**Kick-off: gear motor for solar tracker rows**

Our tracker customer needs a brushless DC gear motor to turn each row of panels through a slewing drive. Motors wear out or leak long before the panels do, and a failed one leaves a row in the wind. We plan 2,000 a year. It is a mid-priced product: sound gears and seals come before the lowest price.

**Output:** 300 Nm at 3 rpm, in both directions, from 24 V and 6 A. It must give 450 Nm briefly from rest, with the supply limited to 9 A. The longest run at full load is ten minutes, to reach the storm position, followed by a long rest. The slewing drive locks itself, so no brake is needed.

**Interface, fixed by the slewing drive:**
- a 75 mm locating recess, 7 mm deep
- four M10 threads on a 130 mm circle, with the bolts coming from the motor's side
- a 24 mm bore for a shaft standing 63 mm out of the mounting face, with an 8 x 7 x 40 key and an M8 thread in its end
- up to 1 kN of side load at the middle of the key

**Room:** 125 mm square, centred on the shaft, and 300 mm behind the mounting face including the cable entry but not the cable's bend. Mass under 9 kg, so that one fitter can hold it in place.

**Control:** the driver sits in the tracker's control box. It needs three-channel rotor position signals at 5 V, in steps no coarser than 0.1 degree at the output. One cable carries power and signals.

**Environment:** outdoors, IP65, -20 to +50 °C.

**Our shop:** we are a gear-motor maker with our own machining and gear cutting. Two limits apply. This volume pays only for small tools, and we have no nitriding plant.

# The design

**Where the watts go**

300 Nm at 3 rpm is 94 W, and the supply gives 24 × 6 = 144 W. Motor and gears together must therefore reach 65%. If the gears manage 80%, they take 118 W from the rotor and leave 26 W for losses in the motor, leads and driver. A high-ratio worm stage would use up that allowance by itself. Parallel spur gears are efficient, but a last wheel of 72 mm pitch diameter would take 300 / 0.036 = 8.3 kN on one mesh. Planetary stages share the load and keep the body centred on the shaft, so I choose those.

All stages run in one ring of 72 teeth, module 1. A 12-tooth sun gives 7:1, the most I want from this ring. Three such stages make 343:1, and the motor would then need about 300 / (343 × 0.85) = 1.0 Nm. Four stages of 7, 7, 4 and 4 make 784:1. The rotor turns at 2,352 rpm and needs 300 / (784 × 0.8) = 0.48 Nm, which suits a small motor.

The last stage decides the gear sizes. With a 24-tooth sun and four 24-tooth planets at 24 mm radius, each pin carries 300 / (4 × 0.024) = 3.1 kN and each mesh half of that. The contact stress at the sun is 473 × √(1,562 / (27 × 24) × 2) = about 1,040 MPa, or 1,270 MPa at 450 Nm. Carburised 16MnCr5 endures about 1,500 MPa, but uneven sharing and root bending are still to be worked out. A 12-tooth sun here would have room for only three 30-tooth planets and would see about 1,520 MPa at the rated load alone. The faces are therefore 28 mm wide in the last stage, then 14, 10 and 8 mm toward the motor.

**Keeping long planets straight**

A pin held at one end only would bend under 3.1 kN and tilt its 28 mm planet by about 0.1 mm across the face. I hold the last stage's pins at both ends. The output shaft and its carrier are one piece of tempered 42CrMo4, with four posts between the planets and a cheek plate let in between the posts. Lands on the plate pass its half of the torque to the posts, so the four M5 screws need only clamp. The lands have 0.05 mm of room a side, and lands and posts are held to ±0.02 mm per flank, so 0.01 to 0.09 mm of that room remains. The plate can slip that far and lean the pins; the tooth contact must be worked out with it.

The other three carriers have short planets and plain cantilevered pins. They have no bearings. Each floats between 0.8 mm thrust washers and centres itself in mesh, which lets three planets share the load. Each carries the next sun on a pressed spline.

**Getting 300 Nm out of a thin ring**

The ring has 4 mm of steel behind its tooth roots, so there is no room for axial screws or dowels. I press its teeth onto 72 matching teeth on a C45 bearing hub, where 8.3 kN spreads over all of them. Four 6 mm coiled spring pins on a 66 mm circle take the torque on to the flange: 300 / (4 × 0.033) = 2.3 kN each, or 47 MPa on 8 mm of aluminium. Four M5 screws clamp the joint. The housing stays out of this path and takes only the motor's own reaction.

The ring is broached in tempered 42CrMo4. Quenching it afterwards would distort a thin ring that I cannot grind inside. Its flanks see about 600 MPa at 300 Nm and 735 MPa at 450 Nm.

**Shaft and side load**

Two 6005 bearings sit 25 mm apart in the hub. With 1 kN at the key's middle, 49.5 mm ahead of the front bearing, that bearing carries 1,000 × 74.5 / 25 = 3.0 kN, under half its static rating of about 6.5 kN. It locates the shaft, and the rear outer ring slides. Taken as a 20 mm round below the keyway and drilled for the end thread, the shaft sees about 200 MPa in torsion, or 295 MPa at 450 Nm. The keyway's notch and the side load's bending come on top, so its fatigue needs a sum before release.

**Motor**

An outer rotor would give more torque for its length, but its winding sits inside, away from the air. I put the rotor inside and shrink the stator into the housing. There are twelve tooth coils and eight magnets, with 0.5 mm between the aramid wrap and the stator at the crowns. I estimate 0.088 Nm/A, and 0.08 at the worst rotor angle. At 2,352 rpm the first figure means 246 × 0.088 = 21.7 V, which leaves 2.3 V for winding and leads. The flux turns at 4 × 2,352 / 60 = 157 Hz, so the 80 sheets are 0.5 mm electrical steel M400-50A.

The first sun is cut on the rotor shaft. At 14.6 mm over its tips it passes through the front 6902 bearing's 15 mm bore, so the shaft stays in one piece. An intermediate plate holds that bearing and a lip seal that keeps grease out of the motor. The rear 6901 sits in the cover, with a wave washer behind it.

Three Hall latches, 30 degrees apart, read the magnets where these stand 4 mm out of the stack. They give 24 edges a turn, × 784 = 18,816 per output turn, or 0.019 degree.

**Heat, and a fit that must not let go**

Aluminium grows away from steel. The stator's interference is 0.07 mm at least, and 0.07 / (80 × 11.7e-6) = 75 K, so it stays tight to about 95 °C. At -20 °C the tightest fit is 0.23 mm, and on a rigid stack 0.23 / 80 × 70,000 = 200 MPa. 6063-T6 may yield at 170 MPa, so the band must narrow unless the stack gives enough. A ten-minute run turns at most 50 W × 600 s = 30 kJ into heat. Spread over 7.6 kg of mostly metal, that is some 8 K. A tab on the sheets in a broached keyway also stops the stack from turning.

**Tools this volume can pay for**

The housing is a 6063 extrusion with fins and screw ribs. A casting 200 mm long would need a large die, and its draft would spoil the wall. The flange is milled from 6061 plate without a tool. The rear cover, with its dish, bearing boss and cable pad, earns a small die-casting die. The 160,000 laminations a year earn a progressive die. The insulators share one mould and the washers one compound die. The toothed bores need three broaches, one for the ring and two for the carriers. Bearings, needle cages, ground pins, seals, magnets, key and screws are bought.

**Keeping water out**

A lip seal with a dust lip runs on the 24 mm shaft, almost flush with the pilot. O-rings seal hub, plate and cover in the housing bore. Another lies in the flange outside the torque pins and hub screws, and those screws have bonded sealing washers. The housing's own screws end in blind holes outside the O-rings.

One 9 mm cable leaves through an M16 gland in the cover, with three phase cores and five signal cores. Inside, they end in two keyed plugs on a ring-shaped board, which also joins the winding's star point.

**Assembly and service**

Shaft, planets and cheek go into the hub, the ring goes on, and the hub is screwed to the flange. With the flange down, the three floating stages are stacked in with grease. Plate and rotor close the ring with three radial M3 screws. The housing, with its stator shrunk in, is lowered over the ring, which guides it before the magnets reach the iron. A rod in the rotor's rear thread keeps the rotor centred. Plugs, cover, output seal and key follow. Later, with the gland loosened, the cover comes off with four screws to reach the plugs and board; the gears are not a field repair.

**Check against the brief**

- 300 Nm at 3 rpm from 6 A, in both directions: to be tested. From rest at the worst rotor angle I get 6 × 0.08 × 784 × 0.8 = 301 Nm, so there is no margin.
- 450 Nm at 9 A: missed when hot. 9 × 0.08 × 784 × 0.8 = 452 Nm, but magnets at +50 °C lose about 3%, which leaves 438 Nm. The stack must grow, or the buyer allow more phase current at rest.
- Ten minutes at full load: to be tested. The motor as a whole warms by some 8 K, the winding by more.
- Interface: met at the nominal sizes. The pilot is 75 mm and 6 mm high, with four 11 mm holes on 130 mm; shaft, key and M8 thread match too. The fits of pilot and shaft are not set yet.
- Side load of 1 kN: met at the front bearing, with 3.0 of 6.5 kN; open for the shaft's fatigue. An overhung pinion or sprocket is not allowed.
- Room: met, at 112 mm square and 265 mm to the end of the gland.
- Mass: about 7.6 kg by estimate; to be weighed.
- Position signals: met, with three channels and steps of 0.019 degree. For 5 V the driver needs pull-ups; the buyer must confirm them.
- One cable: met.
- IP65 and -20 to +50 °C: to be tested, including a cold start in stiff grease; the housing's stress at -20 °C is open.
- Our shop: no step needs nitriding; the tools are not costed, so whether the volume pays for them awaits quotes.
- Price: not costed.

Three more weak spots stay open. The ring is only 30 HRC, so its wear decides gear life; nitriding would have to be bought outside and is not in its route. That life is not shown, and I need the buyer's running hours to work it out. The key presses on the drive's bore with 25,000 / (32 × 3) = 260 MPa, and 390 MPa at 450 Nm, so that bore needs heat-treated steel: a question to the buyer. Equal sharing among the last four planets depends on accurate pin holes, which still lack a tolerance.

design.py (build123d, millimetres) builds the pieces and their assembly, and ends with product, the parts list, where each made piece names the folder of its shop programs. Its other words: bodies: what moves as one, the first standing still; joins: how the copies of a body hold; joints: a tree, each at 0 in the pose drawn; couples: gears, screws, belts and cables; cables: drawn only; order: each copy with the way it comes from, and how far; show: about six seconds of the product at work; stands: false if it is held, hung or bolted down; mounted: what a wall, door or bench holds; planet: wheels on a carrier; part_of: the larger machine; yearly: how many are made in a year; spec: the ratings, loads, sizes and flows of such a product; drives: what moves each axis; tools: tool points with their payload; tolerances: datums, sizes and fits that matter, by piece. Part 1 of 2:

FILE: design.py
"""Brushless planetary gear motor for solar trackers: 24 V, 6 A, 300 Nm, 3 rpm, IP65.

Each piece is built with its z along the motor's axis, pointing to the rear.
Names that end in _Z are distances behind the flange's mounting face.
Turned sections are lists of corners: (diameter, z) or (diameter, z, chamfer).
"""

from collections import namedtuple
from math import acos, atan2, cos, degrees, hypot, pi, radians, sin, tan

from build123d import *


# Fits and fasteners
SLIP = 0.04  # off a spigot's diameter
PRESS = 0.02
SHRINK = 0.1  # of the stator in the housing: tight up to 95 deg C at the slack end of both bands
STATOR_BAND, STATOR_SEAT_BAND = (-0.03, 0.065), (-0.03, 0)  # on the sheets' outside, which grows as the die wears, and on their seat in the housing
CORE_PRESS = 0.03  # ground seat in a reamed bore
PIN_PRESS = 0.03  # off the reamed hole for an h5 pin
NEEDLE_PLAY = 0.03  # on a planet's bore: the needles run with normal clearance, 0.02 to 0.045 to ISO 5753
EDGE = 0.3
LEAD_IN = 0.5
AIR = 0.2  # between faces that must not seat
DRILL_POINT, JIG_POINT = 140, 118  # carbide drills, and those of the drill jigs
Thread = namedtuple("Thread", "d pitch core clear")
M3, M4, M5, M8, M16 = Thread(3, 0.5, 2.5, 3.4), Thread(4, 0.7, 3.3, 4.5), Thread(5, 0.8, 4.2, 5.5), Thread(8, 1.25, 6.8, 9), Thread(16, 1.5, 14.5, 17)
COUNTERSUNK_HEAD = 2.24  # ISO 10642, times the thread
JOURNAL_OVER = 0.01  # m5 in a bearing's bore
Ring = namedtuple("Ring", "bore outside width")
Groove = namedtuple("Groove", "floor mouth z width")  # diameters of floor and mouth, front flank

# Flange
FLANGE_SIDE, FLANGE_T, FLANGE_CORNER, FLANGE_EDGE = 112, 14, 5, 0.7
AXIS_HEIGHT = FLANGE_SIDE / 2
PILOT_D, PILOT_H = 75, 6
MOUNT_CIRCLE, MOUNT_D = 130, 11  # ISO 273 clearance for M10
RIB_CIRCLE, RIB_ANGLE = 90, 54  # the face screws, in line with the housing's ribs
RIB_ANGLES = (RIB_ANGLE, 180 - RIB_ANGLE, 180 + RIB_ANGLE, -RIB_ANGLE)
FACE_SINK_D, FACE_SINK, FACE_SCREW_L = 8, 4.2, 20
HUB_CIRCLE, NOTCH_D, SEAL_LEAD_IN = 69, 9.2, 1  # the seats of the hub screws notch the pilot
HUB_SINK, HUB_SCREW_L, SEALING_WASHER = 9, 12, Ring(M5.d, 9, 1)
DOWEL_CIRCLE, DOWEL_D, DOWEL_BORE, DOWEL_L, DOWEL_DEPTH = 66, 6, 3.3, 16, 9  # ISO 8748 spring pins, which give to the pitch error of drilled holes
FLANGE_ORING, FLANGE_GROOVE = (77, 1.5), Ring(77, 81, 1.15)  # bore and cord; it seals on the hub's face, outside dowels and screws

# Housing
BODY_D, TUBE_D, HOUSING_L = 97, 89, 200
FINS, FIN_PITCH, FIN_ROOT, FIN_TIP = 7, 6.7, 2.2, 1.5
RIB_W, RIB_BLEND, FIN_BLEND = 9, 1.5, 0.5
EXTRUDED_BORE, GEAR_BORE, STATOR_D = 78, 82, 80
INSERT_D = GEAR_BORE - 0.1  # hub, ring gear and plate; the play takes the ring's growth on the hub's teeth
STEP_GAP = 0.5  # the housing seats on the flange and the cover on the housing, never on a step of the bore
RIB_THREAD, RIB_DRILL = 12, 15
KEYWAY_W, KEYWAY_TO, TAB_PLAY = 4, 40.8, 0.2  # for the stator's tab; it stays inside the O-rings' bore
REAR_Z = FLANGE_T + HOUSING_L
RATING_LABEL, WARNING_LABEL, LABEL_T = (90, 34, 52), (174, 30, 12), 0.2  # front edge, length, degrees of wrap

# Rear cover
RIM_T, RIM_D, LUG_W, PAD_ANGLE, PAD_FLARE, COVER_SCREW_L = 6, 92, 12.5, 21.5, 6, 16
COVER_DRAFT, RIM_ROUND, ROOT_BLEND = 2, 0.8, 1
DISH_D, DISH_H, DISH_INSIDE, DISH_WALL, DISH_BLEND = 80, 20, 74, 3, 3.5
COVER_SPIGOT, SPIGOT_BEVEL = 5.5, 1.5  # the bevel clears the board's screws
GLAND_R, GLAND_PAD_D, GLAND_PAD_H = 24.5, 21, 6
SEAT_BOSS_D, SEAT_RELIEF_D, SEAT_RELIEF = 30, 19, 1  # carries the rotor's rear bearing

# Output shaft and its bearings
SHAFT_D, SHAFT_OUT, SHAFT_CHAMFER = 24, 63, 1
KEY_W, KEY_H, KEY_L, KEY_DEPTH, KEY_INSET = 8, 7, 40, 4, 3.5  # DIN 6885 A
KEY_ANGLE = 147
END_THREAD, END_DRILL = 19, 24  # M8 to DIN 332, depths
OUTPUT_SEAL, SEAL_SUNK = Ring(SHAFT_D, 47, 7), 0.5  # DIN 3760; the bearings pass over its track without touching
SEAL_POCKETS, SEAL_POCKET, DUST_LIP_GROOVE = 8, Ring(31, 40, 0.6), Ring(25.6, 27.6, 0.8)
OUTPUT_BEARING, BEARING_SPAN = Ring(25, 47, 12), 25  # two 6005: the front one locates, the rear one floats
SHOULDER_D, SPACER_BORE, JOURNAL_Z, JOURNAL_RAMP = 31, 25.1, 0.4, 0.7

# Bearing hub
NOSE_D, LIP_D, LIP_T, COLLAR_L, SPIGOT_D, SPIGOT_L = 55, 41, 2.5, 6.5, 76, 4.5
HUB_THREAD, HUB_DRILL = 7.5, 9
HUB_NECK_D, HUB_TEETH_L, HUB_SHIFT = 68, 5.5, -0.16  # its teeth are 0.02 thicker than the ring gear's gaps, and hold the ring against turning
HUB_Z = OUTPUT_SEAL.width + SEAL_SUNK - PILOT_H
BEARING_Z = HUB_Z + LIP_T
SPACER_Z, SPACER_L = BEARING_Z + OUTPUT_BEARING.width, BEARING_SPAN - OUTPUT_BEARING.width
HUB_END_Z = BEARING_Z + BEARING_SPAN + OUTPUT_BEARING.width
RING_Z = FLANGE_T + COLLAR_L
SHAFT_CLIP, BORE_CLIP = Ring(23.9, 29.9, 1.2), Ring(41.5, 49.5, 1.75)  # DIN 471 25 and DIN 472 47, as fitted
BODY_ORING = (78, 2)  # bore, cord
BODY_GROOVE_D, BODY_GROOVE_W = 78.9, 2.7
COLLAR_GROOVE = Groove(BODY_GROOVE_D, INSERT_D, FLANGE_T + 1.8 - HUB_Z, BODY_GROOVE_W)
BORE_CLIP_GROOVE = Groove(BORE_CLIP.outside, OUTPUT_BEARING.outside, SPACER_Z - HUB_Z, 1.85)
SHAFT_CLIP_GROOVE = Groove(SHAFT_CLIP.bore, OUTPUT_BEARING.bore, BEARING_Z - 1.3, 1.3)

# Gear train: four planetary stages in one ring, 7 x 7 x 4 x 4 = 784
MODULE, PRESSURE_ANGLE, SHIFT, BACKLASH, ROOT_ROUND = 1, 20, 0.3, 0.04, 0.3
RING_TEETH, RING_TIP_D = 72, 70
Stage = namedtuple("Stage", "sun planet count width pin pin_l cage")
FIRST = Stage(12, 30, 3, 8, 8, 14, Ring(8, 11, 7.8))
SECOND = Stage(12, 30, 3, 10, 8, 16, Ring(8, 11, 9.8))
THIRD = Stage(24, 24, 3, 14, 10, 20, Ring(10, 13, 12.8))
FOURTH = Stage(24, 24, 4, 28, 10, 40, Ring(10, 13, 12.8))
FLOAT = 0.1  # at each face of a planet
SUN_SUNK = 0.3  # a sun's rear end lies below its carrier's face, over which the planets' teeth sweep
SUN_SHORT = 0.5  # off a sun's nose: the thrust washers stop the floating stages before it touches
CARRIER_D, CARRIER_T, OUTPUT_CARRIER_T, CHEEK_T, CHEEK_BORE = 68, 6, 7, 5, 28  # the cheek's bore just passes the sun, and leaves equal webs inside and outside the pins
POCKET_W, POST_CIRCLE, CHEEK_SCREW_L, POST_THREAD, POST_DRILL, CHEEK_SINK_D = 27, 54, 12, 10, 12, 11.4
LAND_PLAY, FLANK_PLACE = 0.1, 0.02  # off a land's width; plus or minus on each flank of lands and posts, from the pin holes
LAND_W, LAND_H, LAND_GAP = POCKET_W - LAND_PLAY, 1.2, 9  # the cheek's lands fit between the posts and pass its torque to them
CARRIER_BOSS_D, CARRIER_BOSS_H = 30, 0.7
WASHER = Ring(31, RING_TIP_D - 0.3, 0.8)  # the ring gear's tips centre it wherever the stages float; its bore clears the boss
SPLINE_PLAY, RELIEF_W, HUB_GAP = 0.02, 0.9, 0.5
POST_H = FOURTH.width + 2 * FLOAT + LAND_H
CARRIER_Z = {FOURTH: HUB_END_Z + HUB_GAP}
CHEEK_Z = CARRIER_Z[FOURTH] + OUTPUT_CARRIER_T + POST_H - LAND_H
CARRIER_Z[THIRD] = CHEEK_Z + CHEEK_T + FLOAT + WASHER.width
CARRIER_Z[SECOND] = CARRIER_Z[THIRD] + CARRIER_T + THIRD.width + 2 * FLOAT + WASHER.width
CARRIER_Z[FIRST] = CARRIER_Z[SECOND] + CARRIER_T + SECOND.width + 2 * FLOAT + WASHER.width
PLATE_Z = CARRIER_Z[FIRST] + CARRIER_T + FIRST.width + 2 * FLOAT + WASHER.width
PLANET_Z = {s: z + (OUTPUT_CARRIER_T if s == FOURTH else CARRIER_T) + FLOAT for s, z in CARRIER_Z.items()}

# Intermediate plate and rotor
PLATE_NOSE_D, PLATE_NOSE_L, PLATE_SHOULDER, PLATE_T, PLATE_BOSS_D, PLATE_HOLE = 69, 1.5, 9, 14, 35, 18
PLATE_SCREW_ANGLES, PLATE_SCREW_AT, PLATE_SCREW_L, PLATE_SCREW_SUNK, PLATE_THREAD, PLATE_DRILL = (30, 150, 270), 4.3, 8, 0.3, 7, 9
INPUT_SEAL, FRONT_BEARING, REAR_BEARING = Ring(15, 24, 5), Ring(15, 28, 7), Ring(12, 24, 6)  # DIN 3760, 6902, 6901
PINION_L, NECK_D, NECK_L = 8, 10, 9
PINION_Z = PLANET_Z[FIRST] + FLOAT + SUN_SHORT
INPUT_SEAL_Z = PINION_Z + PINION_L + NECK_L + AIR
FRONT_BEARING_Z = INPUT_SEAL_Z + INPUT_SEAL.width + 0.5
COLLAR_Z = FRONT_BEARING_Z + FRONT_BEARING.width
ROTOR_COLLAR_D, ROTOR_COLLAR_L, CORE_BORE, CORE_RECESS_D, CORE_GAP, ROTOR_TAIL_D = 19, 2, 16, 21, 1, 15
GUIDE_THREAD, GUIDE_DRILL = 10, 14  # M4 to DIN 332, for the rod that guides the rotor into the stator
POLES, CORE_D, CORE_FLATS, MAGNET_W, MAGNET_L, MAGNET_D, WRAP_T = 8, 37.5, 35, 13, 44, 42.4, 0.3
MAGNET_CROWN = 11  # the air gap widens toward each magnet's edges, which keeps cogging under 0.02 Nm
CROWN_CENTRE = MAGNET_D / 2 - MAGNET_CROWN
STACK_Z = COLLAR_Z + CORE_GAP
WAVE_WASHER, WAVE_T, WAVE_GAP, WAVE_FREE = Ring(19.5, 23.5, 1.8), 0.3, 1.5, 2.5  # drawn 0.15 into each seat
DISH_FLOOR = DISH_H - DISH_WALL
SEAT_FLOOR = DISH_FLOOR - SEAT_RELIEF
SEAT_MOUTH = SEAT_FLOOR - WAVE_GAP - REAR_BEARING.width - LEAD_IN
REAR_BEARING_Z = REAR_Z + SEAT_MOUTH + LEAD_IN
PLATE_GROOVE = Groove(BODY_GROOVE_D, INSERT_D, PLATE_SHOULDER + 1, BODY_GROOVE_W)
COVER_GROOVE = Groove(BODY_GROOVE_D, GEAR_BORE - SLIP, -3.9, BODY_GROOVE_W)

# Stator: twelve tooth coils, four in series to a phase, in star
SLOTS, STATOR_BORE, SHEET_T, SHEETS, TURNS = 12, 44, 0.5, 80, 9
STACK_L = SHEETS * SHEET_T
TOOTH_W, SHOE_BACK, YOKE_FACE, SLOT_MOUTH, SLOT_CORNER = 6, 23.6, 34.6, 3, 0.3
LINER_T, LINER_PLAY, LINER_L, LINER_TAPER = 1, 0.2, 19.5, 0.2
INSULATOR_D, INSULATOR_T, FENCE_H, FENCE_T, FENCE_W, FINGER_TIP, FINGER_H, MOULD_DRAFT = 77, 1.5, 6, 1.5, 13, 23.5, 3.5, 1
BOSS_D, BOSS_HOLE, BOSS_ANGLES = 4.8, 1.8, (60, 180, 300)
COIL_BUILD = (2, 4.2)  # at the shoe, at the yoke
LINER_FACE = LINER_PLAY + LINER_T
BOSS_R = YOKE_FACE - LINER_FACE + BOSS_D / 2

# Hall board
BOARD_D, BOARD_BORE, BOARD_T, BOARD_HOLE, BOARD_SCREW = 78.5, 37, 1.6, 2.5, (2.2, 6.5)
BOARD_Z = STACK_Z + STACK_L + INSULATOR_T + FENCE_H
SENSOR_R, SENSOR_ANGLES, SENSOR_BODY = 23.2, (135, 165, 195), (1.5, 4, 3)  # 120 electrical degrees apart
TAIL_R, TAIL_HOLE, PHASE_ANGLES, STAR_ANGLES = 30.5, 2.5, (330, 0, 30), (240, 270, 300)
Header = namedtuple("Header", "r angle pins pitch hole pin size plug_h")
PHASE_HEADER = Header(22.5, 0, 3, 3.96, 1.7, 1.1, (6.8, 11.8, 3.2), 16.5)  # JST VH
SIGNAL_HEADER = Header(26, 90, 5, 2.5, 0.95, 0.6, (5.8, 14.9, 7), 9.8)  # JST XH
SENSOR_LEGS, LEG_PITCH, LEG_HOLE = 3, 1.27, 0.75

# Cable, gland and plug
CABLE_D, GLAND_H, GLAND_THREAD_L, PLUG_D, PLUG_L = 9, 25, 8, 22, 55
WINDING_LEAD_D, PHASE_CORE_D, SIGNAL_CORE_D = 1.9, 2.4, 1.2  # a winding lead is two enamelled 0.9 wires side by side
CROSSOVER_Z, CROSSOVER_RS = STACK_Z - 6.6, (26.5, 29, 31.5)
GLAND_Z = REAR_Z + DISH_H + GLAND_PAD_H
JACKET_END_Z = GLAND_Z - GLAND_THREAD_L + 1
DRIP_LOOP_AT, PLUG_AT = (316, 70, 33), (270, 115, PLUG_D / 2)

ON_AXIS = (Align.CENTER, Align.CENTER, Align.MIN)


def polar(r, angle):
    return r * cos(radians(angle)), r * sin(radians(angle))


def orbit(stage):
    """Radius of the planets' pins."""
    return MODULE * (stage.sun + stage.planet) / 2


def tip_d(teeth, shift):
    return MODULE * (teeth + 2 + 2 * shift)


def spline_d(teeth, shift):
    """Minor and major diameter of a spline that is a gear's own teeth, topped."""
    return MODULE * (teeth - 0.8), tip_d(teeth, shift) - 1.4 * MODULE


def chamfered(corners):
    """A turned section as (radius, z) points."""
    plain = [Vector(c[0] / 2, c[1]) for c in corners]
    points = []
    for i, corner in enumerate(corners):
        here, neighbours = plain[i], (plain[i - 1], plain[(i + 1) % len(plain)])
        points += [here + (n - here).normalized() * corner[2] for n in neighbours] if len(corner) > 2 else [here]
    return [(p.X, p.Y) for p in points]


def half_section(corners):
    with BuildSketch(Plane.XZ) as section:
        with BuildLine():
            Polyline(*chamfered(corners), close=True)
        make_face()
    return section.sketch


def ring_section(bore, outside, width, outer_edge=EDGE, inner_edge=EDGE):
    return [(bore, 0, inner_edge), (outside, 0, outer_edge), (outside, width, outer_edge), (bore, width, inner_edge)]


def groove_section(groove):
    beyond = groove.mouth + (0.4 if groove.mouth > groove.floor else -0.4)
    return half_section([(groove.floor, groove.z), (beyond, groove.z), (beyond, groove.z + groove.width), (groove.floor, groove.z + groove.width)])


def turned(corners):
    with BuildPart() as part:
        revolve(half_section(corners), Axis.Z)
    return part.part


def plain_ring(ring):
    with BuildPart() as tube:
        with BuildSketch():
            Circle(ring.outside / 2)
            Circle(ring.bore / 2, mode=Mode.SUBTRACT)
        extrude(amount=ring.width)
    return tube.part


def point_length(d, point=DRILL_POINT):
    return d / 2 / tan(radians(point / 2))


def blind_hole(d, depth, core=None, drilled=None, point=DRILL_POINT):
    """A hole that runs along +z from the origin and ends in the drill's point; a tapped one has its core hole below the thread."""
    steps = [(d, 0), (d, depth)] + ([(core, depth), (core, drilled)] if core else [])
    with BuildPart() as hole:
        revolve(half_section([(0, 0), *steps, (0, steps[-1][1] + point_length(steps[-1][0], point))]), Axis.Z)
    return hole.part


def involute_angle(teeth, shift, r, thinner):
    """Half the angle that a tooth spans at radius r, in degrees."""
    pitch_r, alpha = MODULE * teeth / 2, radians(PRESSURE_ANGLE)
    roll = acos(min(pitch_r * cos(alpha) / r, 1))
    half = MODULE * (pi / 4 + shift * tan(alpha)) - thinner / 2
    return degrees(half / pitch_r + tan(alpha) - alpha - tan(roll) + roll)


def tooth_gaps(teeth, shift):
    """What the hob takes from a blank; a tooth stands on +x."""
    pitch_r, alpha, half_pitch = MODULE * teeth / 2, radians(PRESSURE_ANGLE), 180 / teeth
    depth = MODULE * (1.25 - shift) - ROOT_ROUND
    side = MODULE * (pi / 4 - shift * tan(alpha)) + BACKLASH / 2 - depth * tan(alpha) - ROOT_ROUND / cos(alpha)
    root = []
    for lean in map(radians, (0, 45, 90 - PRESSURE_ANGLE)):
        across, up = depth * tan(lean) + ROOT_ROUND * sin(lean), pitch_r - depth - ROOT_ROUND * cos(lean)
        root.append((hypot(across, up), degrees(atan2(across, up) - (depth * tan(lean) - side) / pitch_r)))
    start, end = root[-1][0], tip_d(teeth, shift) / 2 + 0.1
    radii = [start + (end - start) * (k / 5) ** 1.4 for k in range(1, 6)]
    flank = [root[-1]] + [(r, half_pitch - involute_angle(teeth, shift, r, BACKLASH)) for r in radii]
    with BuildSketch() as gap:
        with BuildLine():
            for hand in (1, -1):
                ThreePointArc(*[polar(r, hand * a) for r, a in root])
                Spline(*[polar(r, hand * a) for r, a in flank])
            Line(polar(root[0][0], root[0][1]), polar(root[0][0], -root[0][1]))
            Polyline(polar(*flank[-1]), (end + 0.5, 0), polar(flank[-1][0], -flank[-1][1]))
        make_face()
    with BuildSketch() as gaps:
        with PolarLocations(0, teeth, start_angle=half_pitch):
            add(gap.sketch)
    return gaps.sketch


def inner_flank(teeth, shift, minor, major, play, steps=2):
    """One flank of an internal tooth space, as (radius, angle) from the minor diameter out."""
    radii = [(minor + (major - minor) * k / steps) / 2 for k in range(steps + 1)]
    return [(r, involute_angle(teeth, shift, r, -play)) for r in radii]


def toothed_bore(teeth, shift, minor, major, play):
    """A broached hole with internal teeth; a tooth space lies on +x."""
    flank, pitch = inner_flank(teeth, shift, minor, major, play), 360 / teeth
    with BuildLine() as one_pitch:
        ThreePointArc(*[polar(r, -a) for r, a in flank])
        ThreePointArc(*[polar(major / 2, way * flank[-1][1]) for way in (-1, 0, 1)])
        ThreePointArc(*[polar(r, a) for r, a in flank[::-1]])
        ThreePointArc(*[polar(minor / 2, a) for a in (flank[0][1], pitch / 2, pitch - flank[0][1])])
    with BuildSketch() as bore:
        make_face([edge.rotate(Axis.Z, k * pitch) for k in range(teeth) for edge in one_pitch.edges()])
    return bore.sketch


def hub_spline(teeth, shift):
    """The spline in a carrier; it is tight on the major diameter."""
    minor, major = spline_d(teeth, shift)
    return teeth, shift, minor, major - PRESS, SPLINE_PLAY - BACKLASH


def relief(teeth, shift, shoulder_z):
    major = spline_d(teeth, shift)[1]
    return Groove(major - 0.6, major, shoulder_z, RELIEF_W)


RIB_PLACES = [polar(RIB_CIRCLE / 2, a) for a in RIB_ANGLES]
RING_BORE = (RING_TEETH, -SHIFT, RING_TIP_D, MODULE * (RING_TEETH + 2.5 - 2 * SHIFT), BACKLASH)


# Flange, housing and cover

RECESS_Z = HUB_Z - AIR
FLANGE_BORE = [(OUTPUT_SEAL.outside, -PILOT_H, SEAL_LEAD_IN), (OUTPUT_SEAL.outside, RECESS_Z), (NOSE_D, RECESS_Z), (NOSE_D, FLANGE_T - 1), (NOSE_D + 2 * LEAD_IN, FLANGE_T)]
PILOT = [(PILOT_D, 0), (PILOT_D, -PILOT_H, LEAD_IN)]


def make_flange():
    with BuildPart() as flange:
        with BuildSketch():
            RectangleRounded(FLANGE_SIDE, FLANGE_SIDE, FLANGE_CORNER)
            Circle(PILOT_D / 2, mode=Mode.SUBTRACT)
        extrude(amount=FLANGE_T)
        chamfer([e for f in flange.faces().filter_by(Plane.XY) for e in f.outer_wire().edges()], FLANGE_EDGE)
        revolve(half_section([*PILOT, *FLANGE_BORE, (PILOT_D, FLANGE_T)]), Axis.Z)
        with Locations(Plane.XY.rotated((180, 0, 0))):
            with PolarLocations(MOUNT_CIRCLE / 2, 4, start_angle=45):
                CounterSinkHole(MOUNT_D / 2, MOUNT_D / 2 + LEAD_IN, counter_sink_angle=90)
            with Locations(*RIB_PLACES):
                CounterBoreHole(M4.clear / 2, FACE_SINK_D / 2, FACE_SINK)
        with Locations(Plane.XY.offset(-PILOT_H).rotated((180, 0, 0))), PolarLocations(HUB_CIRCLE / 2, 4):
            CounterBoreHole(M5.clear / 2, NOTCH_D / 2, PILOT_H + HUB_SINK)
        with BuildSketch(), PolarLocations(HUB_CIRCLE / 2, 4):
            Rectangle(NOTCH_D, NOTCH_D, align=(Align.MIN, Align.CENTER))
        extrude(amount=-PILOT_H, mode=Mode.SUBTRACT)
        with Locations(Pos(Z=FLANGE_T) * Rot(X=180)):
            add(plain_ring(FLANGE_GROOVE), mode=Mode.SUBTRACT)
            with PolarLocations(DOWEL_CIRCLE / 2, 4, start_angle=45):
                add(blind_hole(DOWEL_D, DOWEL_DEPTH), mode=Mode.SUBTRACT)
    return flange.part


def ribbed_disc(disc_d, rib_w):
    """A disc with the four screw ribs blended into it."""
    with BuildSketch() as disc:
        Circle(disc_d / 2)
        with Locations(*RIB_PLACES):
            Circle(rib_w / 2)
        fillet([v for v in disc.vertices() if abs(hypot(v.X, v.Y) - disc_d / 2) < 0.01 and abs(v.Y) > 1], RIB_BLEND)
    return disc.sketch


def housing_profile():
    with BuildSketch() as fin:
        root, tip = TUBE_D / 2 - 0.5, BODY_D / 2
        Polygon((root, -FIN_ROOT / 2), (tip, -FIN_TIP / 2), (tip, FIN_TIP / 2), (root, FIN_ROOT / 2), align=None)
        fillet(fin.vertices().group_by(Axis.X)[-1], FIN_BLEND)
    with BuildSketch() as profile:
        add(ribbed_disc(TUBE_D, RIB_W))
        with Locations(*[Rot(Z=side + (k - (FINS - 1) / 2) * FIN_PITCH) for side in (0, 180) for k in range(FINS)]):
            add(fin.sketch)
        fillet([v for v in profile.vertices() if abs(hypot(v.X, v.Y) - TUBE_D / 2) < 0.01 and abs(v.Y) < TUBE_D / 4], FIN_BLEND)
    return profile.sketch


PLATE_STEP, STATOR_STEP, COVER_STEP = (z - FLANGE_T for z in (PLATE_Z + PLATE_T + STEP_GAP, STACK_Z, REAR_Z - COVER_SPIGOT - STEP_GAP))
HOUSING_BORE = [(GEAR_BORE + 2 * LEAD_IN, 0), (GEAR_BORE, 1), (GEAR_BORE, PLATE_STEP), (EXTRUDED_BORE, PLATE_STEP), (EXTRUDED_BORE, STATOR_STEP), (STATOR_D, STATOR_STEP),
                (STATOR_D, COVER_STEP, EDGE), (GEAR_BORE, COVER_STEP), (GEAR_BORE, HOUSING_L - 1), (GEAR_BORE + 2 * LEAD_IN, HOUSING_L)]


def make_housing():
    with BuildPart() as housing:
        extrude(housing_profile(), amount=HOUSING_L, dir=(0, 0, 1))
        revolve(half_section([(0, 0), *HOUSING_BORE, (0, HOUSING_L)]), Axis.Z, mode=Mode.SUBTRACT)
        Box(KEYWAY_TO, KEYWAY_W, HOUSING_L, align=(Align.MIN, Align.CENTER, Align.MIN), mode=Mode.SUBTRACT)
        with Locations(Location(), Pos(Z=HOUSING_L) * Rot(X=180)), Locations(*RIB_PLACES):
            add(blind_hole(M4.d, RIB_THREAD, M4.core, RIB_DRILL, JIG_POINT), mode=Mode.SUBTRACT)
    return housing.part


def cover_outline():
    """The rim follows the housing: a lug behind each rib, a pad behind each row of fins."""
    tips = [polar(BODY_D / 2, a) for a in (-PAD_ANGLE, 0, PAD_ANGLE)]
    feet = [polar(TUBE_D / 2, a) for a in (-PAD_ANGLE - PAD_FLARE, PAD_ANGLE + PAD_FLARE)]
    with BuildSketch() as pad:
        with BuildLine():
            ThreePointArc(*tips)
            Polyline(tips[-1], feet[-1], feet[0], tips[0])
        make_face()
        fillet(pad.vertices().group_by(Axis.X)[-1], RIB_BLEND)
    with BuildSketch() as outline:
        add(ribbed_disc(RIM_D, LUG_W))
        with PolarLocations(0, 2):
            add(pad.sketch)
        fillet([v for v in outline.vertices() if abs(hypot(v.X, v.Y) - RIM_D / 2) < 0.01 and abs(v.Y) < RIM_D / 4], RIB_BLEND)
    return outline.sketch


COVER_SPIGOT_SECTION = [(DISH_INSIDE - 4, 0), (DISH_INSIDE - 4, -COVER_SPIGOT), (GEAR_BORE - SLIP, -COVER_SPIGOT, LEAD_IN), (GEAR_BORE - SLIP, 0)]
COVER_BEVEL = [(DISH_INSIDE + 2 * SPIGOT_BEVEL, -COVER_SPIGOT), (DISH_INSIDE - 1, SPIGOT_BEVEL + 0.5 - COVER_SPIGOT)]
COVER_SEAT = [(REAR_BEARING.outside + 2 * LEAD_IN, SEAT_MOUTH), (REAR_BEARING.outside, SEAT_MOUTH + LEAD_IN), (REAR_BEARING.outside, SEAT_FLOOR)]


def cover_room(start=-COVER_SPIGOT):
    """The hollow of the dish, from its mouth at start, round the boss for the rear bearing."""
    slope = tan(radians(COVER_DRAFT))
    section = [(0, start), (DISH_INSIDE - 2 * (start + COVER_SPIGOT) * slope, start), (DISH_INSIDE - 2 * (DISH_FLOOR + COVER_SPIGOT) * slope, DISH_FLOOR),
               (SEAT_BOSS_D + 2 * (DISH_FLOOR - SEAT_MOUTH) * slope, DISH_FLOOR), (SEAT_BOSS_D, SEAT_MOUTH), (0, SEAT_MOUTH)]
    with BuildPart() as room:
        revolve(half_section(section), Axis.Z)
        fillet(room.edges().filter_by(GeomType.CIRCLE).sort_by(SortBy.RADIUS)[:2], ROOT_BLEND)
        fillet(room.edges().filter_by(GeomType.CIRCLE).group_by(Axis.Z)[-1].sort_by(SortBy.RADIUS)[-1], DISH_BLEND / 2)
    return room.part


def cover_back():
    """The cover's outside behind the joint face: rim, dish and the gland's pad."""
    with BuildPart() as back:
        extrude(cover_outline(), amount=RIM_T, dir=(0, 0, 1), taper=COVER_DRAFT)
        fillet(back.faces().sort_by(Axis.Z)[-1].edges(), RIM_ROUND)
        with BuildSketch(Plane.XY.offset(RIM_T)):
            Circle(DISH_D / 2)
        extrude(amount=DISH_H - RIM_T, taper=COVER_DRAFT)
        fillet(back.faces().sort_by(Axis.Z)[-1].edges(), DISH_BLEND)
        with BuildSketch(Plane.XY.offset(DISH_H)), Locations((GLAND_R, 0)):
            Circle(GLAND_PAD_D / 2)
        extrude(amount=GLAND_PAD_H, taper=COVER_DRAFT)
        fillet([f.inner_wires()[0].edge() for f in back.faces().filter_by(Plane.XY) if f.inner_wires()], RIM_ROUND)
    return back.part


def make_rear_cover():
    """The motor's rear end shield."""
    with BuildPart() as cover:
        add(cover_back())
        revolve(half_section(COVER_SPIGOT_SECTION), Axis.Z)
        add(cover_room(), mode=Mode.SUBTRACT)
        revolve(half_section([(0, -COVER_SPIGOT), *COVER_BEVEL, (0, COVER_BEVEL[-1][1])]), Axis.Z, mode=Mode.SUBTRACT)
        revolve(half_section([(0, SEAT_MOUTH), *COVER_SEAT, (SEAT_RELIEF_D, SEAT_FLOOR), (SEAT_RELIEF_D - 2 * SEAT_RELIEF, DISH_FLOOR), (0, DISH_FLOOR)]), Axis.Z, mode=Mode.SUBTRACT)
        revolve(groove_section(COVER_GROOVE), Axis.Z, mode=Mode.SUBTRACT)
        with Locations(*RIB_PLACES):
            Hole(M4.clear / 2)
        with Locations((GLAND_R, 0)):
            Hole(M16.d / 2)
    return cover.part


def label(length, wrap):
    with BuildPart() as film:
        revolve(half_section([(TUBE_D, 0), (TUBE_D + 2 * LABEL_T, 0), (TUBE_D + 2 * LABEL_T, length), (TUBE_D, length)]), Axis.Z, wrap)
    return film.part


def make_rating_label():
    return label(*RATING_LABEL[1:])


def make_warning_label():
    return label(*WARNING_LABEL[1:])


# Output side

HUB_FACE, HUB_SHOULDER, HUB_L = (z - HUB_Z for z in (FLANGE_T, RING_Z, HUB_END_Z))
HUB_TIP_D, SPIGOT_END, HUB_TEETH_FROM = tip_d(RING_TEETH, HUB_SHIFT), HUB_SHOULDER + SPIGOT_L, HUB_L - HUB_TEETH_L
HUB_SECTION = [(LIP_D, 0, EDGE), (NOSE_D - SLIP, 0, LEAD_IN), (NOSE_D - SLIP, HUB_FACE), (INSERT_D, HUB_FACE, EDGE), (INSERT_D, HUB_SHOULDER, LEAD_IN),
               (SPIGOT_D - SLIP, HUB_SHOULDER), (SPIGOT_D - SLIP, SPIGOT_END, LEAD_IN), (HUB_TIP_D, SPIGOT_END), (HUB_TIP_D, HUB_L, LEAD_IN),
               (OUTPUT_BEARING.outside, HUB_L, LEAD_IN), (OUTPUT_BEARING.outside, LIP_T), (LIP_D, LIP_T)]
HUB_NECK = Groove(HUB_NECK_D, HUB_TIP_D, SPIGOT_END, HUB_TEETH_FROM - SPIGOT_END)  # the hob runs out here


def radial(angle, r, z):
    """A place at radius r whose z points at the axis."""
    return Rot(Z=angle) * Pos(r, 0, z) * Rot(Y=-90)


def make_bearing_hub():
    with BuildPart() as hub:
        revolve(half_section(HUB_SECTION), Axis.Z)
        for groove in (COLLAR_GROOVE, HUB_NECK, BORE_CLIP_GROOVE):
            revolve(groove_section(groove), Axis.Z, mode=Mode.SUBTRACT)
        extrude(Pos(Z=HUB_TEETH_FROM) * tooth_gaps(RING_TEETH, HUB_SHIFT), amount=HUB_TEETH_L, dir=(0, 0, 1), mode=Mode.SUBTRACT)
        with Locations((0, 0, HUB_FACE)):
            with PolarLocations(HUB_CIRCLE / 2, 4):
                add(blind_hole(M5.d, HUB_THREAD, M5.core, HUB_DRILL), mode=Mode.SUBTRACT)
            with PolarLocations(DOWEL_CIRCLE / 2, 4, start_angle=45):
                add(blind_hole(DOWEL_D, DOWEL_L / 2), mode=Mode.SUBTRACT)
    return hub.part


SPACER_SECTION = ring_section(SPACER_BORE, SHOULDER_D, SPACER_L)


def make_bearing_spacer():
    """It stands between the inner rings."""
    with BuildPart() as spacer:
        revolve(half_section(SPACER_SECTION), Axis.Z)
    return spacer.part


RING_L, RING_SCREW_AT = (PLATE_Z + z - RING_Z for z in (PLATE_SHOULDER, PLATE_SCREW_AT))
RING_TEETH_FROM, RING_TEETH_TO = HUB_END_Z - HUB_TEETH_L - 1 - RING_Z, PLATE_Z + PLATE_NOSE_L - AIR - RING_Z
RING_SINK_D, RING_HOLE_L = COUNTERSUNK_HEAD * M3.d + 2 * PLATE_SCREW_SUNK, (INSERT_D - SPIGOT_D) / 2 + 1
RING_SINK = [(0, -EDGE), (RING_SINK_D + 2 * EDGE, -EDGE), (M3.clear, (RING_SINK_D - M3.clear) / 2), (M3.clear, RING_HOLE_L), (0, RING_HOLE_L)]
RING_SECTION = [(SPIGOT_D, 0, LEAD_IN), (INSERT_D, 0, EDGE), (INSERT_D, RING_L, EDGE), (SPIGOT_D, RING_L, LEAD_IN), (SPIGOT_D, RING_TEETH_TO),
                (RING_TIP_D, RING_TEETH_TO, LEAD_IN), (RING_TIP_D, RING_TEETH_FROM, LEAD_IN), (SPIGOT_D, RING_TEETH_FROM)]


def make_ring_gear():
    """Its front is pressed onto the hub's teeth; the intermediate plate closes its rear."""
    with BuildPart() as ring:
        revolve(half_section(RING_SECTION), Axis.Z)
        extrude(toothed_bore(*RING_BORE), amount=RING_L, dir=(0, 0, 1), mode=Mode.SUBTRACT)
        with Locations(*[radial(a, INSERT_D / 2, RING_SCREW_AT) for a in PLATE_SCREW_ANGLES]):
            add(turned(RING_SINK), mode=Mode.SUBTRACT)
    return ring.part


JOURNAL_D = OUTPUT_BEARING.bore + JOURNAL_OVER
POCKET_Z = CARRIER_Z[FOURTH] + OUTPUT_CARRIER_T
SHAFT_END_Z = POCKET_Z + POST_H
KEY_Z = KEY_INSET + KEY_L / 2 - SHAFT_OUT
SHAFT_SECTION = [(0, -SHAFT_OUT), (SHAFT_D, -SHAFT_OUT, SHAFT_CHAMFER), (SHAFT_D, JOURNAL_Z), (JOURNAL_D, JOURNAL_Z + JOURNAL_RAMP), (JOURNAL_D, HUB_END_Z), (SHOULDER_D, HUB_END_Z),
                 (SHOULDER_D + 2 * HUB_GAP, CARRIER_Z[FOURTH]), (CARRIER_D, CARRIER_Z[FOURTH], LEAD_IN), (CARRIER_D, SHAFT_END_Z, EDGE), (0, SHAFT_END_Z)]


def make_output_shaft():
    """One piece with the last stage's carrier."""
    with BuildPart() as shaft:
        revolve(half_section(SHAFT_SECTION), Axis.Z)
        revolve(groove_section(SHAFT_CLIP_GROOVE), Axis.Z, mode=Mode.SUBTRACT)
        with BuildSketch(Plane.YZ.offset(SHAFT_D / 2)), Locations((0, KEY_Z)):
            SlotOverall(KEY_L, KEY_W, rotation=90)
        extrude(amount=-KEY_DEPTH, mode=Mode.SUBTRACT)
        with Locations((0, 0, -SHAFT_OUT)):
            add(blind_hole(M8.d, END_THREAD, M8.core, END_DRILL), mode=Mode.SUBTRACT)
        with BuildSketch(Plane.XY.offset(POCKET_Z)):
            Rectangle(2 * CARRIER_D, POCKET_W)
            Rectangle(POCKET_W, 2 * CARRIER_D)
        extrude(amount=POST_H, mode=Mode.SUBTRACT)
        with Locations((0, 0, POCKET_Z)), PolarLocations(orbit(FOURTH), FOURTH.count):
            Hole((FOURTH.pin - PIN_PRESS) / 2, OUTPUT_CARRIER_T + 1)
        with Locations(Pos(Z=SHAFT_END_Z) * Rot(X=180)), PolarLocations(POST_CIRCLE / 2, FOURTH.count, start_angle=45):
            add(blind_hole(M5.d, POST_THREAD, M5.core, POST_DRILL), mode=Mode.SUBTRACT)
    return shaft.part


CHEEK_MOUTH = (WASHER.bore - CHEEK_BORE) / 2  # this chamfer leads the sun in, and clears the boss of its carrier
CHEEK_SECTION = [(CHEEK_BORE, 0, EDGE), (CARRIER_D, 0, EDGE), (CARRIER_D, CHEEK_T, EDGE), (CHEEK_BORE, CHEEK_T, CHEEK_MOUTH)]


def make_cheek_plate():
    with BuildPart() as cheek:
        revolve(half_section(CHEEK_SECTION), Axis.Z)
        with BuildSketch():
            Circle(CARRIER_D / 2 + 1)
            with PolarLocations(0, 2, angular_range=180):
                Rectangle(2 * CARRIER_D, LAND_W, mode=Mode.SUBTRACT)
            with PolarLocations(0, 2, start_angle=45, angular_range=180):
                Rectangle(CARRIER_D, LAND_GAP)
        extrude(amount=LAND_H, mode=Mode.SUBTRACT)
        with PolarLocations(orbit(FOURTH), FOURTH.count):
            Hole(FOURTH.pin / 2)
        with Locations((0, 0, CHEEK_T)), PolarLocations(POST_CIRCLE / 2, FOURTH.count, start_angle=45):
            CounterSinkHole(M5.clear / 2, CHEEK_SINK_D / 2, counter_sink_angle=90)
    return cheek.part


# Floating stages: each carrier drives the sun of the stage ahead of it

DRIVES = {FIRST: SECOND, SECOND: THIRD, THIRD: FOURTH}


def carrier_section(stage):
    bore = hub_spline(DRIVES[stage].sun, SHIFT)[2]
    return [(bore, -CARRIER_BOSS_H, LEAD_IN), (CARRIER_BOSS_D, -CARRIER_BOSS_H), (CARRIER_BOSS_D, 0), (CARRIER_D, 0, LEAD_IN), (CARRIER_D, CARRIER_T, LEAD_IN), (bore, CARRIER_T, EDGE)]


def carrier(stage):
    with BuildPart() as disc:
        revolve(half_section(carrier_section(stage)), Axis.Z)
        extrude(toothed_bore(*hub_spline(DRIVES[stage].sun, SHIFT)), amount=CARRIER_T, both=True, mode=Mode.SUBTRACT)
        with PolarLocations(orbit(stage), stage.count):
            Hole((stage.pin - PIN_PRESS) / 2)
    return disc.part


def make_first_carrier():
    return carrier(FIRST)


def make_second_carrier():
    return carrier(SECOND)


def make_third_carrier():
    return carrier(THIRD)


def sun_section(stage):
    """The sun that the carrier of this stage holds; z = 0 is that carrier's front face."""
    teeth, front, rear = DRIVES[stage].sun, PLANET_Z[DRIVES[stage]] + FLOAT + SUN_SHORT - CARRIER_Z[stage], CARRIER_T - SUN_SUNK
    tip, seat = tip_d(teeth, SHIFT), spline_d(teeth, SHIFT)[1]
    return [(0, front), (tip, front, LEAD_IN), (tip, -CARRIER_BOSS_H), (seat, -CARRIER_BOSS_H), (seat, rear, LEAD_IN), (0, rear)]


def sun(stage):
    teeth, section = DRIVES[stage].sun, sun_section(stage)
    with BuildPart() as gear:
        revolve(half_section(section), Axis.Z)
        revolve(groove_section(relief(teeth, SHIFT, -CARRIER_BOSS_H)), Axis.Z, mode=Mode.SUBTRACT)
        extrude(tooth_gaps(teeth, SHIFT), amount=CARRIER_T - section[0][1], both=True, mode=Mode.SUBTRACT)
    return gear.part


def make_second_sun():
    return sun(FIRST)


def make_third_sun():
    return sun(SECOND)


def make_fourth_sun():
    return sun(THIRD)


def planet_section(stage):
    return ring_section(stage.cage.outside + NEEDLE_PLAY, tip_d(stage.planet, -SHIFT), stage.width, LEAD_IN)


def planet(stage):
    with BuildPart() as gear:
        revolve(half_section(planet_section(stage)), Axis.Z)
        extrude(tooth_gaps(stage.planet, -SHIFT), amount=stage.width, dir=(0, 0, 1), mode=Mode.SUBTRACT)
    return gear.part


def make_first_planet():
    return planet(FIRST)


def make_second_planet():
    return planet(SECOND)


def make_third_planet():
    return planet(THIRD)


def make_fourth_planet():
    return planet(FOURTH)


def make_thrust_washer():
    return plain_ring(WASHER)


# Motor

PLATE_L, PLATE_SEAL_STEP, PLATE_BEARING_STEP = (z - PLATE_Z for z in (COLLAR_Z, INPUT_SEAL_Z, FRONT_BEARING_Z))
PLATE_SECTION = [(PLATE_HOLE, 0, EDGE), (PLATE_NOSE_D, 0, EDGE), (PLATE_NOSE_D, PLATE_NOSE_L), (SPIGOT_D - SLIP, PLATE_NOSE_L, LEAD_IN), (SPIGOT_D - SLIP, PLATE_SHOULDER),
                 (INSERT_D, PLATE_SHOULDER, EDGE), (INSERT_D, PLATE_T, LEAD_IN), (PLATE_BOSS_D, PLATE_T, 1), (PLATE_BOSS_D, PLATE_L, LEAD_IN),
                 (FRONT_BEARING.outside, PLATE_L, LEAD_IN), (FRONT_BEARING.outside, PLATE_BEARING_STEP),
                 (INPUT_SEAL.outside, PLATE_BEARING_STEP, EDGE), (INPUT_SEAL.outside, PLATE_SEAL_STEP), (PLATE_HOLE, PLATE_SEAL_STEP)]


def make_intermediate_plate():
    """Screwed into the ring gear, it shuts the stages in and carries the rotor's front bearing."""
    with BuildPart() as plate:
        revolve(half_section(PLATE_SECTION), Axis.Z)
        revolve(groove_section(PLATE_GROOVE), Axis.Z, mode=Mode.SUBTRACT)
        with Locations(*[radial(a, SPIGOT_D / 2, PLATE_SCREW_AT) for a in PLATE_SCREW_ANGLES]):
            add(blind_hole(M3.d, PLATE_THREAD, M3.core, PLATE_DRILL, JIG_POINT), mode=Mode.SUBTRACT)
    return plate.part


PINION_D, FRONT_JOURNAL_D, REAR_JOURNAL_D, CORE_SEAT_D = tip_d(FIRST.sun, SHIFT), FRONT_BEARING.bore + JOURNAL_OVER, REAR_BEARING.bore + JOURNAL_OVER, CORE_BORE + CORE_PRESS
NECK_END, COLLAR_FRONT, CORE_SEAT_END, REAR_SHOULDER = PINION_L + NECK_L, COLLAR_Z - PINION_Z, STACK_Z + MAGNET_L - PINION_Z, REAR_BEARING_Z - PINION_Z
COLLAR_BACK, ROTOR_L = COLLAR_FRONT + ROTOR_COLLAR_L, REAR_SHOULDER + REAR_BEARING.width
ROTOR_SHAFT_SECTION = [(0, 0), (PINION_D, 0, LEAD_IN), (PINION_D, PINION_L), (NECK_D, PINION_L), (NECK_D, NECK_END), (PINION_D, NECK_END), (FRONT_JOURNAL_D, NECK_END + 0.7), (FRONT_JOURNAL_D, COLLAR_FRONT),
                       (ROTOR_COLLAR_D, COLLAR_FRONT), (ROTOR_COLLAR_D, COLLAR_BACK), (CORE_SEAT_D, COLLAR_BACK), (CORE_SEAT_D, CORE_SEAT_END), (ROTOR_TAIL_D, CORE_SEAT_END + 1),
                       (ROTOR_TAIL_D, REAR_SHOULDER, EDGE), (REAR_JOURNAL_D, REAR_SHOULDER), (REAR_JOURNAL_D, ROTOR_L, LEAD_IN), (0, ROTOR_L)]


def make_rotor_shaft():
    with BuildPart() as shaft:
        revolve(half_section(ROTOR_SHAFT_SECTION), Axis.Z)
        extrude(tooth_gaps(FIRST.sun, SHIFT), amount=PINION_L, dir=(0, 0, 1), mode=Mode.SUBTRACT)
        with Locations(Pos(Z=ROTOR_L) * Rot(X=180)):
            add(blind_hole(M4.d, GUIDE_THREAD, M4.core, GUIDE_DRILL), mode=Mode.SUBTRACT)
    return shaft.part


CORE_RECESS = ROTOR_COLLAR_L - CORE_GAP
CORE_SECTION = [(CORE_RECESS_D, 0, EDGE), (CORE_D, 0, EDGE), (CORE_D, MAGNET_L, EDGE), (CORE_BORE, MAGNET_L, EDGE), (CORE_BORE, CORE_RECESS, LEAD_IN), (CORE_RECESS_D, CORE_RECESS)]


def make_rotor_core():
    with BuildPart() as core:
        revolve(half_section(CORE_SECTION), Axis.Z)
        with BuildSketch():
            RegularPolygon(CORE_FLATS / 2, POLES, major_radius=False, rotation=180 / POLES)
        extrude(amount=MAGNET_L, mode=Mode.INTERSECT)
    return core.part


def make_magnet():
    with BuildPart() as magnet:
        with BuildSketch():
            with Locations((CROWN_CENTRE, 0)):
                Circle(MAGNET_CROWN)
            with Locations((CORE_FLATS / 2, 0)):
                Rectangle(MAGNET_D, MAGNET_W, align=(Align.MIN, Align.CENTER), mode=Mode.INTERSECT)
        extrude(amount=MAGNET_L)
    return magnet.part


def make_rotor_wrap():
    """Wound taut, it lies on each magnet's crown and runs straight to the next."""
    with BuildPart() as wrap:
        for reach, mode in ((MAGNET_CROWN + WRAP_T, Mode.ADD), (MAGNET_CROWN, Mode.SUBTRACT)):
            with BuildSketch():
                RegularPolygon(CROWN_CENTRE, POLES)
                offset(amount=reach)
            extrude(amount=MAGNET_L, mode=mode)
    return wrap.part


HALF_SLOT = 180 / SLOTS


def beside_tooth(along, across):
    """A point given along and across the tooth that stands below the slot on +x."""
    turned = Vector(along, across).rotate(Axis.Z, -HALF_SLOT)
    return turned.X, turned.Y


def both_sides(points):
    """Completes a slot's outline, whose last point lies on its centre line."""
    return points + [(x, -y) for x, y in points[-2::-1]]


def slot_back(inset):
    """The tooth's foot and the slot's apex, so far inside the iron."""
    return [beside_tooth(YOKE_FACE - inset, TOOTH_W / 2 + inset), ((YOKE_FACE - inset) / cos(radians(HALF_SLOT)), 0)]


def slot_outline():
    """The slot on +x, open to the bore."""
    tip_x = (SHOE_BACK - SLOT_MOUTH / 2 * sin(radians(HALF_SLOT))) / cos(radians(HALF_SLOT))
    return both_sides([(STATOR_BORE / 2 - 2, -SLOT_MOUTH / 2), (tip_x, -SLOT_MOUTH / 2), beside_tooth(SHOE_BACK, TOOTH_W / 2), *slot_back(0)])


def make_stator_lamination():
    with BuildSketch() as slot:
        Polygon(*slot_outline(), align=None)
        fillet([v for v in slot.vertices() if v.X > STATOR_BORE / 2 and abs(v.Y) > SLOT_MOUTH / 2 + 0.1], SLOT_CORNER)
    with BuildPart() as sheet:
        with BuildSketch():
            Circle((STATOR_D + SHRINK) / 2)
            Rectangle(KEYWAY_TO - TAB_PLAY, KEYWAY_W - TAB_PLAY, align=(Align.MIN, Align.CENTER))
            Circle(STATOR_BORE / 2, mode=Mode.SUBTRACT)
            with PolarLocations(0, SLOTS, start_angle=HALF_SLOT):
                add(slot.sketch, mode=Mode.SUBTRACT)
        extrude(amount=SHEET_T)
    return sheet.part


def slot_prism(inset, front, top):
    """A slot's room so far inside the iron, from front outward; it tapers from z = top to the liner's end."""
    with BuildPart() as prism:
        for z in (top, -LINER_L):
            lean = -LINER_TAPER * z / LINER_L
            with BuildSketch(Plane.XY.offset(z)):
                Polygon(*both_sides([beside_tooth(front + lean, TOOTH_W / 2 + inset + lean), *slot_back(inset + lean)]), align=None)
        loft(ruled=True)
    return prism.part

def make_stator_insulator():
    fence = YOKE_FACE - LINER_FACE
    with BuildPart() as insulator:
        with BuildSketch():
            Circle(INSULATOR_D / 2)
            RegularPolygon(FINGER_TIP, SLOTS, major_radius=False, rotation=HALF_SLOT, mode=Mode.SUBTRACT)
        extrude(amount=INSULATOR_T)
        with PolarLocations(0, SLOTS, start_angle=HALF_SLOT):
            add(slot_prism(LINER_PLAY, SHOE_BACK + LINER_PLAY, 0))
            add(slot_prism(LINER_FACE, FINGER_TIP - 1, INSULATOR_T), mode=Mode.SUBTRACT)
        with BuildSketch(Plane.XY.offset(INSULATOR_T)), PolarLocations(FINGER_TIP + FENCE_T / 2, SLOTS):
            Rectangle(FENCE_T, TOOTH_W + 1)
        extrude(amount=FINGER_H, taper=MOULD_DRAFT)
        with BuildSketch(Plane.XY.offset(INSULATOR_T)), PolarLocations(fence + 0.2 + FENCE_T / 2, SLOTS):
            Rectangle(FENCE_T, FENCE_W)
        extrude(amount=FENCE_H, taper=MOULD_DRAFT)
        with Locations(*[(*polar(BOSS_R, a), INSULATOR_T) for a in BOSS_ANGLES]):
            Cone(BOSS_D / 2 - 0.05, BOSS_D / 2 - 0.15, FENCE_H, align=ON_AXIS)
            Cone(BOSS_HOLE / 2 - 0.05, BOSS_HOLE / 2, FENCE_H, align=ON_AXIS, mode=Mode.SUBTRACT)
    return insulator.part


COIL_FROM, COIL_TO = FINGER_TIP + FENCE_T, YOKE_FACE - LINER_FACE - LINER_TAPER
COIL_HOLE = (TOOTH_W + 2 * (LINER_FACE + LINER_TAPER), STACK_L + 2 * INSULATOR_T)


def make_coil():
    with BuildPart() as coil:
        for along, build in zip((COIL_FROM, COIL_TO), COIL_BUILD):
            with BuildSketch(Plane.YZ.offset(along)):
                RectangleRounded(COIL_HOLE[0] + 2 * build, COIL_HOLE[1] + 2 * build, build + 0.5)
        loft(ruled=True)
        with BuildSketch(Plane.YZ):
            Rectangle(*COIL_HOLE)
        extrude(amount=STATOR_D / 2, mode=Mode.SUBTRACT)
    return coil.part


def pin_row(count, pitch):
    return [(0, (k - (count - 1) / 2) * pitch) for k in range(count)]


def make_hall_board():
    with BuildPart() as board:
        with BuildSketch():
            Circle(BOARD_D / 2)
            Circle(BOARD_BORE / 2, mode=Mode.SUBTRACT)
            with Locations(*[polar(BOSS_R, a) for a in BOSS_ANGLES]):
                Circle(BOARD_HOLE / 2, mode=Mode.SUBTRACT)
            with Locations(*[polar(TAIL_R, a) for a in PHASE_ANGLES + STAR_ANGLES]):
                Circle(TAIL_HOLE / 2, mode=Mode.SUBTRACT)
            with Locations(*[Rot(Z=a) * Pos(SENSOR_R, 0) for a in SENSOR_ANGLES]), Locations(*pin_row(SENSOR_LEGS, LEG_PITCH)):
                Circle(LEG_HOLE / 2, mode=Mode.SUBTRACT)
            for header in (PHASE_HEADER, SIGNAL_HEADER):
                with Locations(Rot(Z=header.angle) * Pos(header.r, 0)), Locations(*pin_row(header.pins, header.pitch)):
                    Circle(header.hole / 2, mode=Mode.SUBTRACT)
        extrude(amount=BOARD_T)
    return board.part


# Bought parts

def socket_screw(d, head_corners, length, key, top, depth):
    with BuildPart() as screw:
        revolve(half_section([(0, -length), (d, -length, 0.1 * d), *head_corners, (0, top)]), Axis.Z)
        with BuildSketch(Plane.XY.offset(top)):
            RegularPolygon(key / 2, 6, major_radius=False)
        extrude(amount=-depth, mode=Mode.SUBTRACT)
    return screw.part


def cap_screw(d, length):
    """ISO 4762."""
    head = 1.5 * d + 1
    return socket_screw(d, [(d, 0), (head, 0), (head, d, 0.1 * d)], length, d - 1, d, 0.55 * d)


def countersunk_screw(d, length):
    """ISO 10642."""
    head = COUNTERSUNK_HEAD * d
    return socket_screw(d, [(d, (d - head) / 2), (head, 0)], length, (d + 1) / 2, 0, 0.44 * d)


def tapping_screw(d, length):
    head, height = 1.9 * d, 0.8 * d
    with BuildPart() as screw:
        revolve(half_section([(0, -length), (0.2 * d, -length), (d, 0.8 * d - length), (d, 0), (head, 0), (head, height, 0.3 * d), (0, height)]), Axis.Z)
        with BuildSketch(Plane.XY.offset(height)):
            Rectangle(d, 0.5)
            Rectangle(0.5, d)
        extrude(amount=-1, mode=Mode.SUBTRACT)
    return screw.part


def dowel(d, length):
    return turned([(0, 0), (d, 0, LEAD_IN), (d, length, LEAD_IN), (0, length)])


def bearing_rings(ring):
    """Inner and outer ring; the outer one carries the seals and the balls, which run in the inner one's track."""
    land, w = 0.32 * (ring.outside - ring.bore), ring.width
    inner, race = ring.bore + land, ring.outside - land

    def track(d):
        return [(d, 0.3 * w), (d - land / 4, 0.4 * w), (d - land / 4, 0.6 * w), (d, 0.7 * w)]

    return (turned([(ring.bore, 0, EDGE), (inner, 0), *track(inner), (inner, w), (ring.bore, w, EDGE)]),
            turned([(inner + 0.1, EDGE), (race, EDGE), (race, 0), (ring.outside, 0, EDGE), (ring.outside, w, EDGE), (race, w), (race, w - EDGE), (inner + 0.1, w - EDGE), *track(inner + 0.1)[::-1]]))


def lip_seal_section(ring):
    """The closed face is at z = 0; the lip is drawn 0.1 into the shaft."""
    lip, w = ring.bore - 0.2, ring.width
    return [(ring.bore + 0.4, 0, EDGE), (ring.outside, 0, EDGE), (ring.outside, w, EDGE), (ring.outside - 2.6, w), (ring.outside - 2.6, 0.3 * w),
            (ring.bore + 3.6, 0.3 * w), (ring.bore + 3.6, 0.85 * w), (ring.bore + 1, 0.85 * w), (lip, 0.7 * w), (lip, 0.62 * w), (ring.bore + 1, 0.3 * w), (ring.bore + 0.4, 0.2 * w)]


def make_output_seal():
    with BuildPart() as seal:
        revolve(half_section(lip_seal_section(OUTPUT_SEAL)), Axis.Z)
        with BuildSketch():
            Circle(SEAL_POCKET.outside / 2)
            Circle(SEAL_POCKET.bore / 2, mode=Mode.SUBTRACT)
            with PolarLocations(SEAL_POCKET.bore / 2, SEAL_POCKETS, start_angle=180 / SEAL_POCKETS):
                Rectangle(12, 1, mode=Mode.SUBTRACT)
        extrude(amount=SEAL_POCKET.width, mode=Mode.SUBTRACT)
        add(plain_ring(DUST_LIP_GROOVE), mode=Mode.SUBTRACT)
    return seal.part


def o_ring(size):
    with BuildPart() as ring:
        Torus((size[0] + size[1]) / 2, size[1] / 2)
    return ring.part


def circlip(ring, lug_r):
    with BuildPart() as clip:
        with BuildSketch():
            Circle(ring.outside / 2)
            Circle(ring.bore / 2, mode=Mode.SUBTRACT)
            with Locations(polar(lug_r, 16), polar(lug_r, -16)):
                Circle(2.2)
                Circle(1, mode=Mode.SUBTRACT)
            Polygon((0, 0), polar(ring.outside, -7), polar(ring.outside, 7), align=None, mode=Mode.SUBTRACT)
        extrude(amount=ring.width)
    return clip.part


def make_key():
    with BuildPart() as key:
        with BuildSketch():
            SlotOverall(KEY_L, KEY_W)
        extrude(amount=KEY_H)
        chamfer(key.edges().filter_by(Plane.XY), EDGE)
    return key.part


def make_wave_washer():
    swing, half_wave = (WAVE_WASHER.width - WAVE_T) / 2, (WAVE_WASHER.bore + WAVE_WASHER.outside) / 8
    wave = [(k * half_wave / 4, swing * cos(k * pi / 4)) for k in range(-10, 11)]
    with BuildPart() as washer:
        with BuildSketch(Plane.XZ):
            with BuildLine():
                faces = [Spline(*[(x, z + side * WAVE_T / 2) for x, z in wave]) for side in (1, -1)]
                for end in (0, 1):
                    Line(faces[0] @ end, faces[1] @ end)
            make_face()
        extrude(amount=WAVE_WASHER.outside, both=True)
        with BuildSketch():
            Circle(WAVE_WASHER.outside / 2)
            Circle(WAVE_WASHER.bore / 2, mode=Mode.SUBTRACT)
        extrude(amount=WAVE_WASHER.width, both=True, mode=Mode.INTERSECT)
    return washer.part


def make_hall_sensor():
    """TO-92 flat; z = 0 is the end of the stack."""
    with BuildPart() as sensor:
        Box(*SENSOR_BODY, align=ON_AXIS)
        with Locations(*pin_row(SENSOR_LEGS, LEG_PITCH)):
            Cylinder(0.25, INSULATOR_T + FENCE_H + BOARD_T + 1, align=ON_AXIS)
    return sensor.part


def make_signal_header():
    deep, long, high = SIGNAL_HEADER.size
    with BuildPart() as header:
        Box(deep, long, high, align=ON_AXIS)
        with Locations((0, 0, 1.5)):
            Box(deep - 1.6, long - 1.6, high, align=ON_AXIS, mode=Mode.SUBTRACT)
            with Locations((deep / 2, 0, 0)):
                Box(3, 2, high, align=ON_AXIS, mode=Mode.SUBTRACT)
        with Locations((0, 0, -3)), Locations(*pin_row(SIGNAL_HEADER.pins, SIGNAL_HEADER.pitch)):
            Cylinder(SIGNAL_HEADER.pin / 2, high + 2, align=ON_AXIS)
    return header.part


def make_phase_header():
    deep, long, high = PHASE_HEADER.size
    with BuildPart() as header:
        Box(deep, long, high, align=ON_AXIS)
        with Locations((deep / 2 - 0.5, 0, 0)):
            Box(1, long - 2.4, 9.4, align=ON_AXIS)
        with Locations((0, 0, -3)), Locations(*pin_row(PHASE_HEADER.pins, PHASE_HEADER.pitch)):
            Cylinder(PHASE_HEADER.pin / 2, high + 10, align=ON_AXIS)
    return header.part


def make_signal_plug():
    deep, long, high = SIGNAL_HEADER.size
    with BuildPart() as plug:
        with Locations((0, 0, 1.5)):
            Box(deep - 1.6, long - 1.6, SIGNAL_HEADER.plug_h - 1.5, align=ON_AXIS)
            with Locations((deep / 2 - 1, 0, 0)):
                Box(2, 1.8, high - 1.5, align=ON_AXIS)
        with Locations(*pin_row(SIGNAL_HEADER.pins, SIGNAL_HEADER.pitch)):
            Cylinder(SIGNAL_HEADER.pin / 2, high, align=ON_AXIS, mode=Mode.SUBTRACT)
    return plug.part
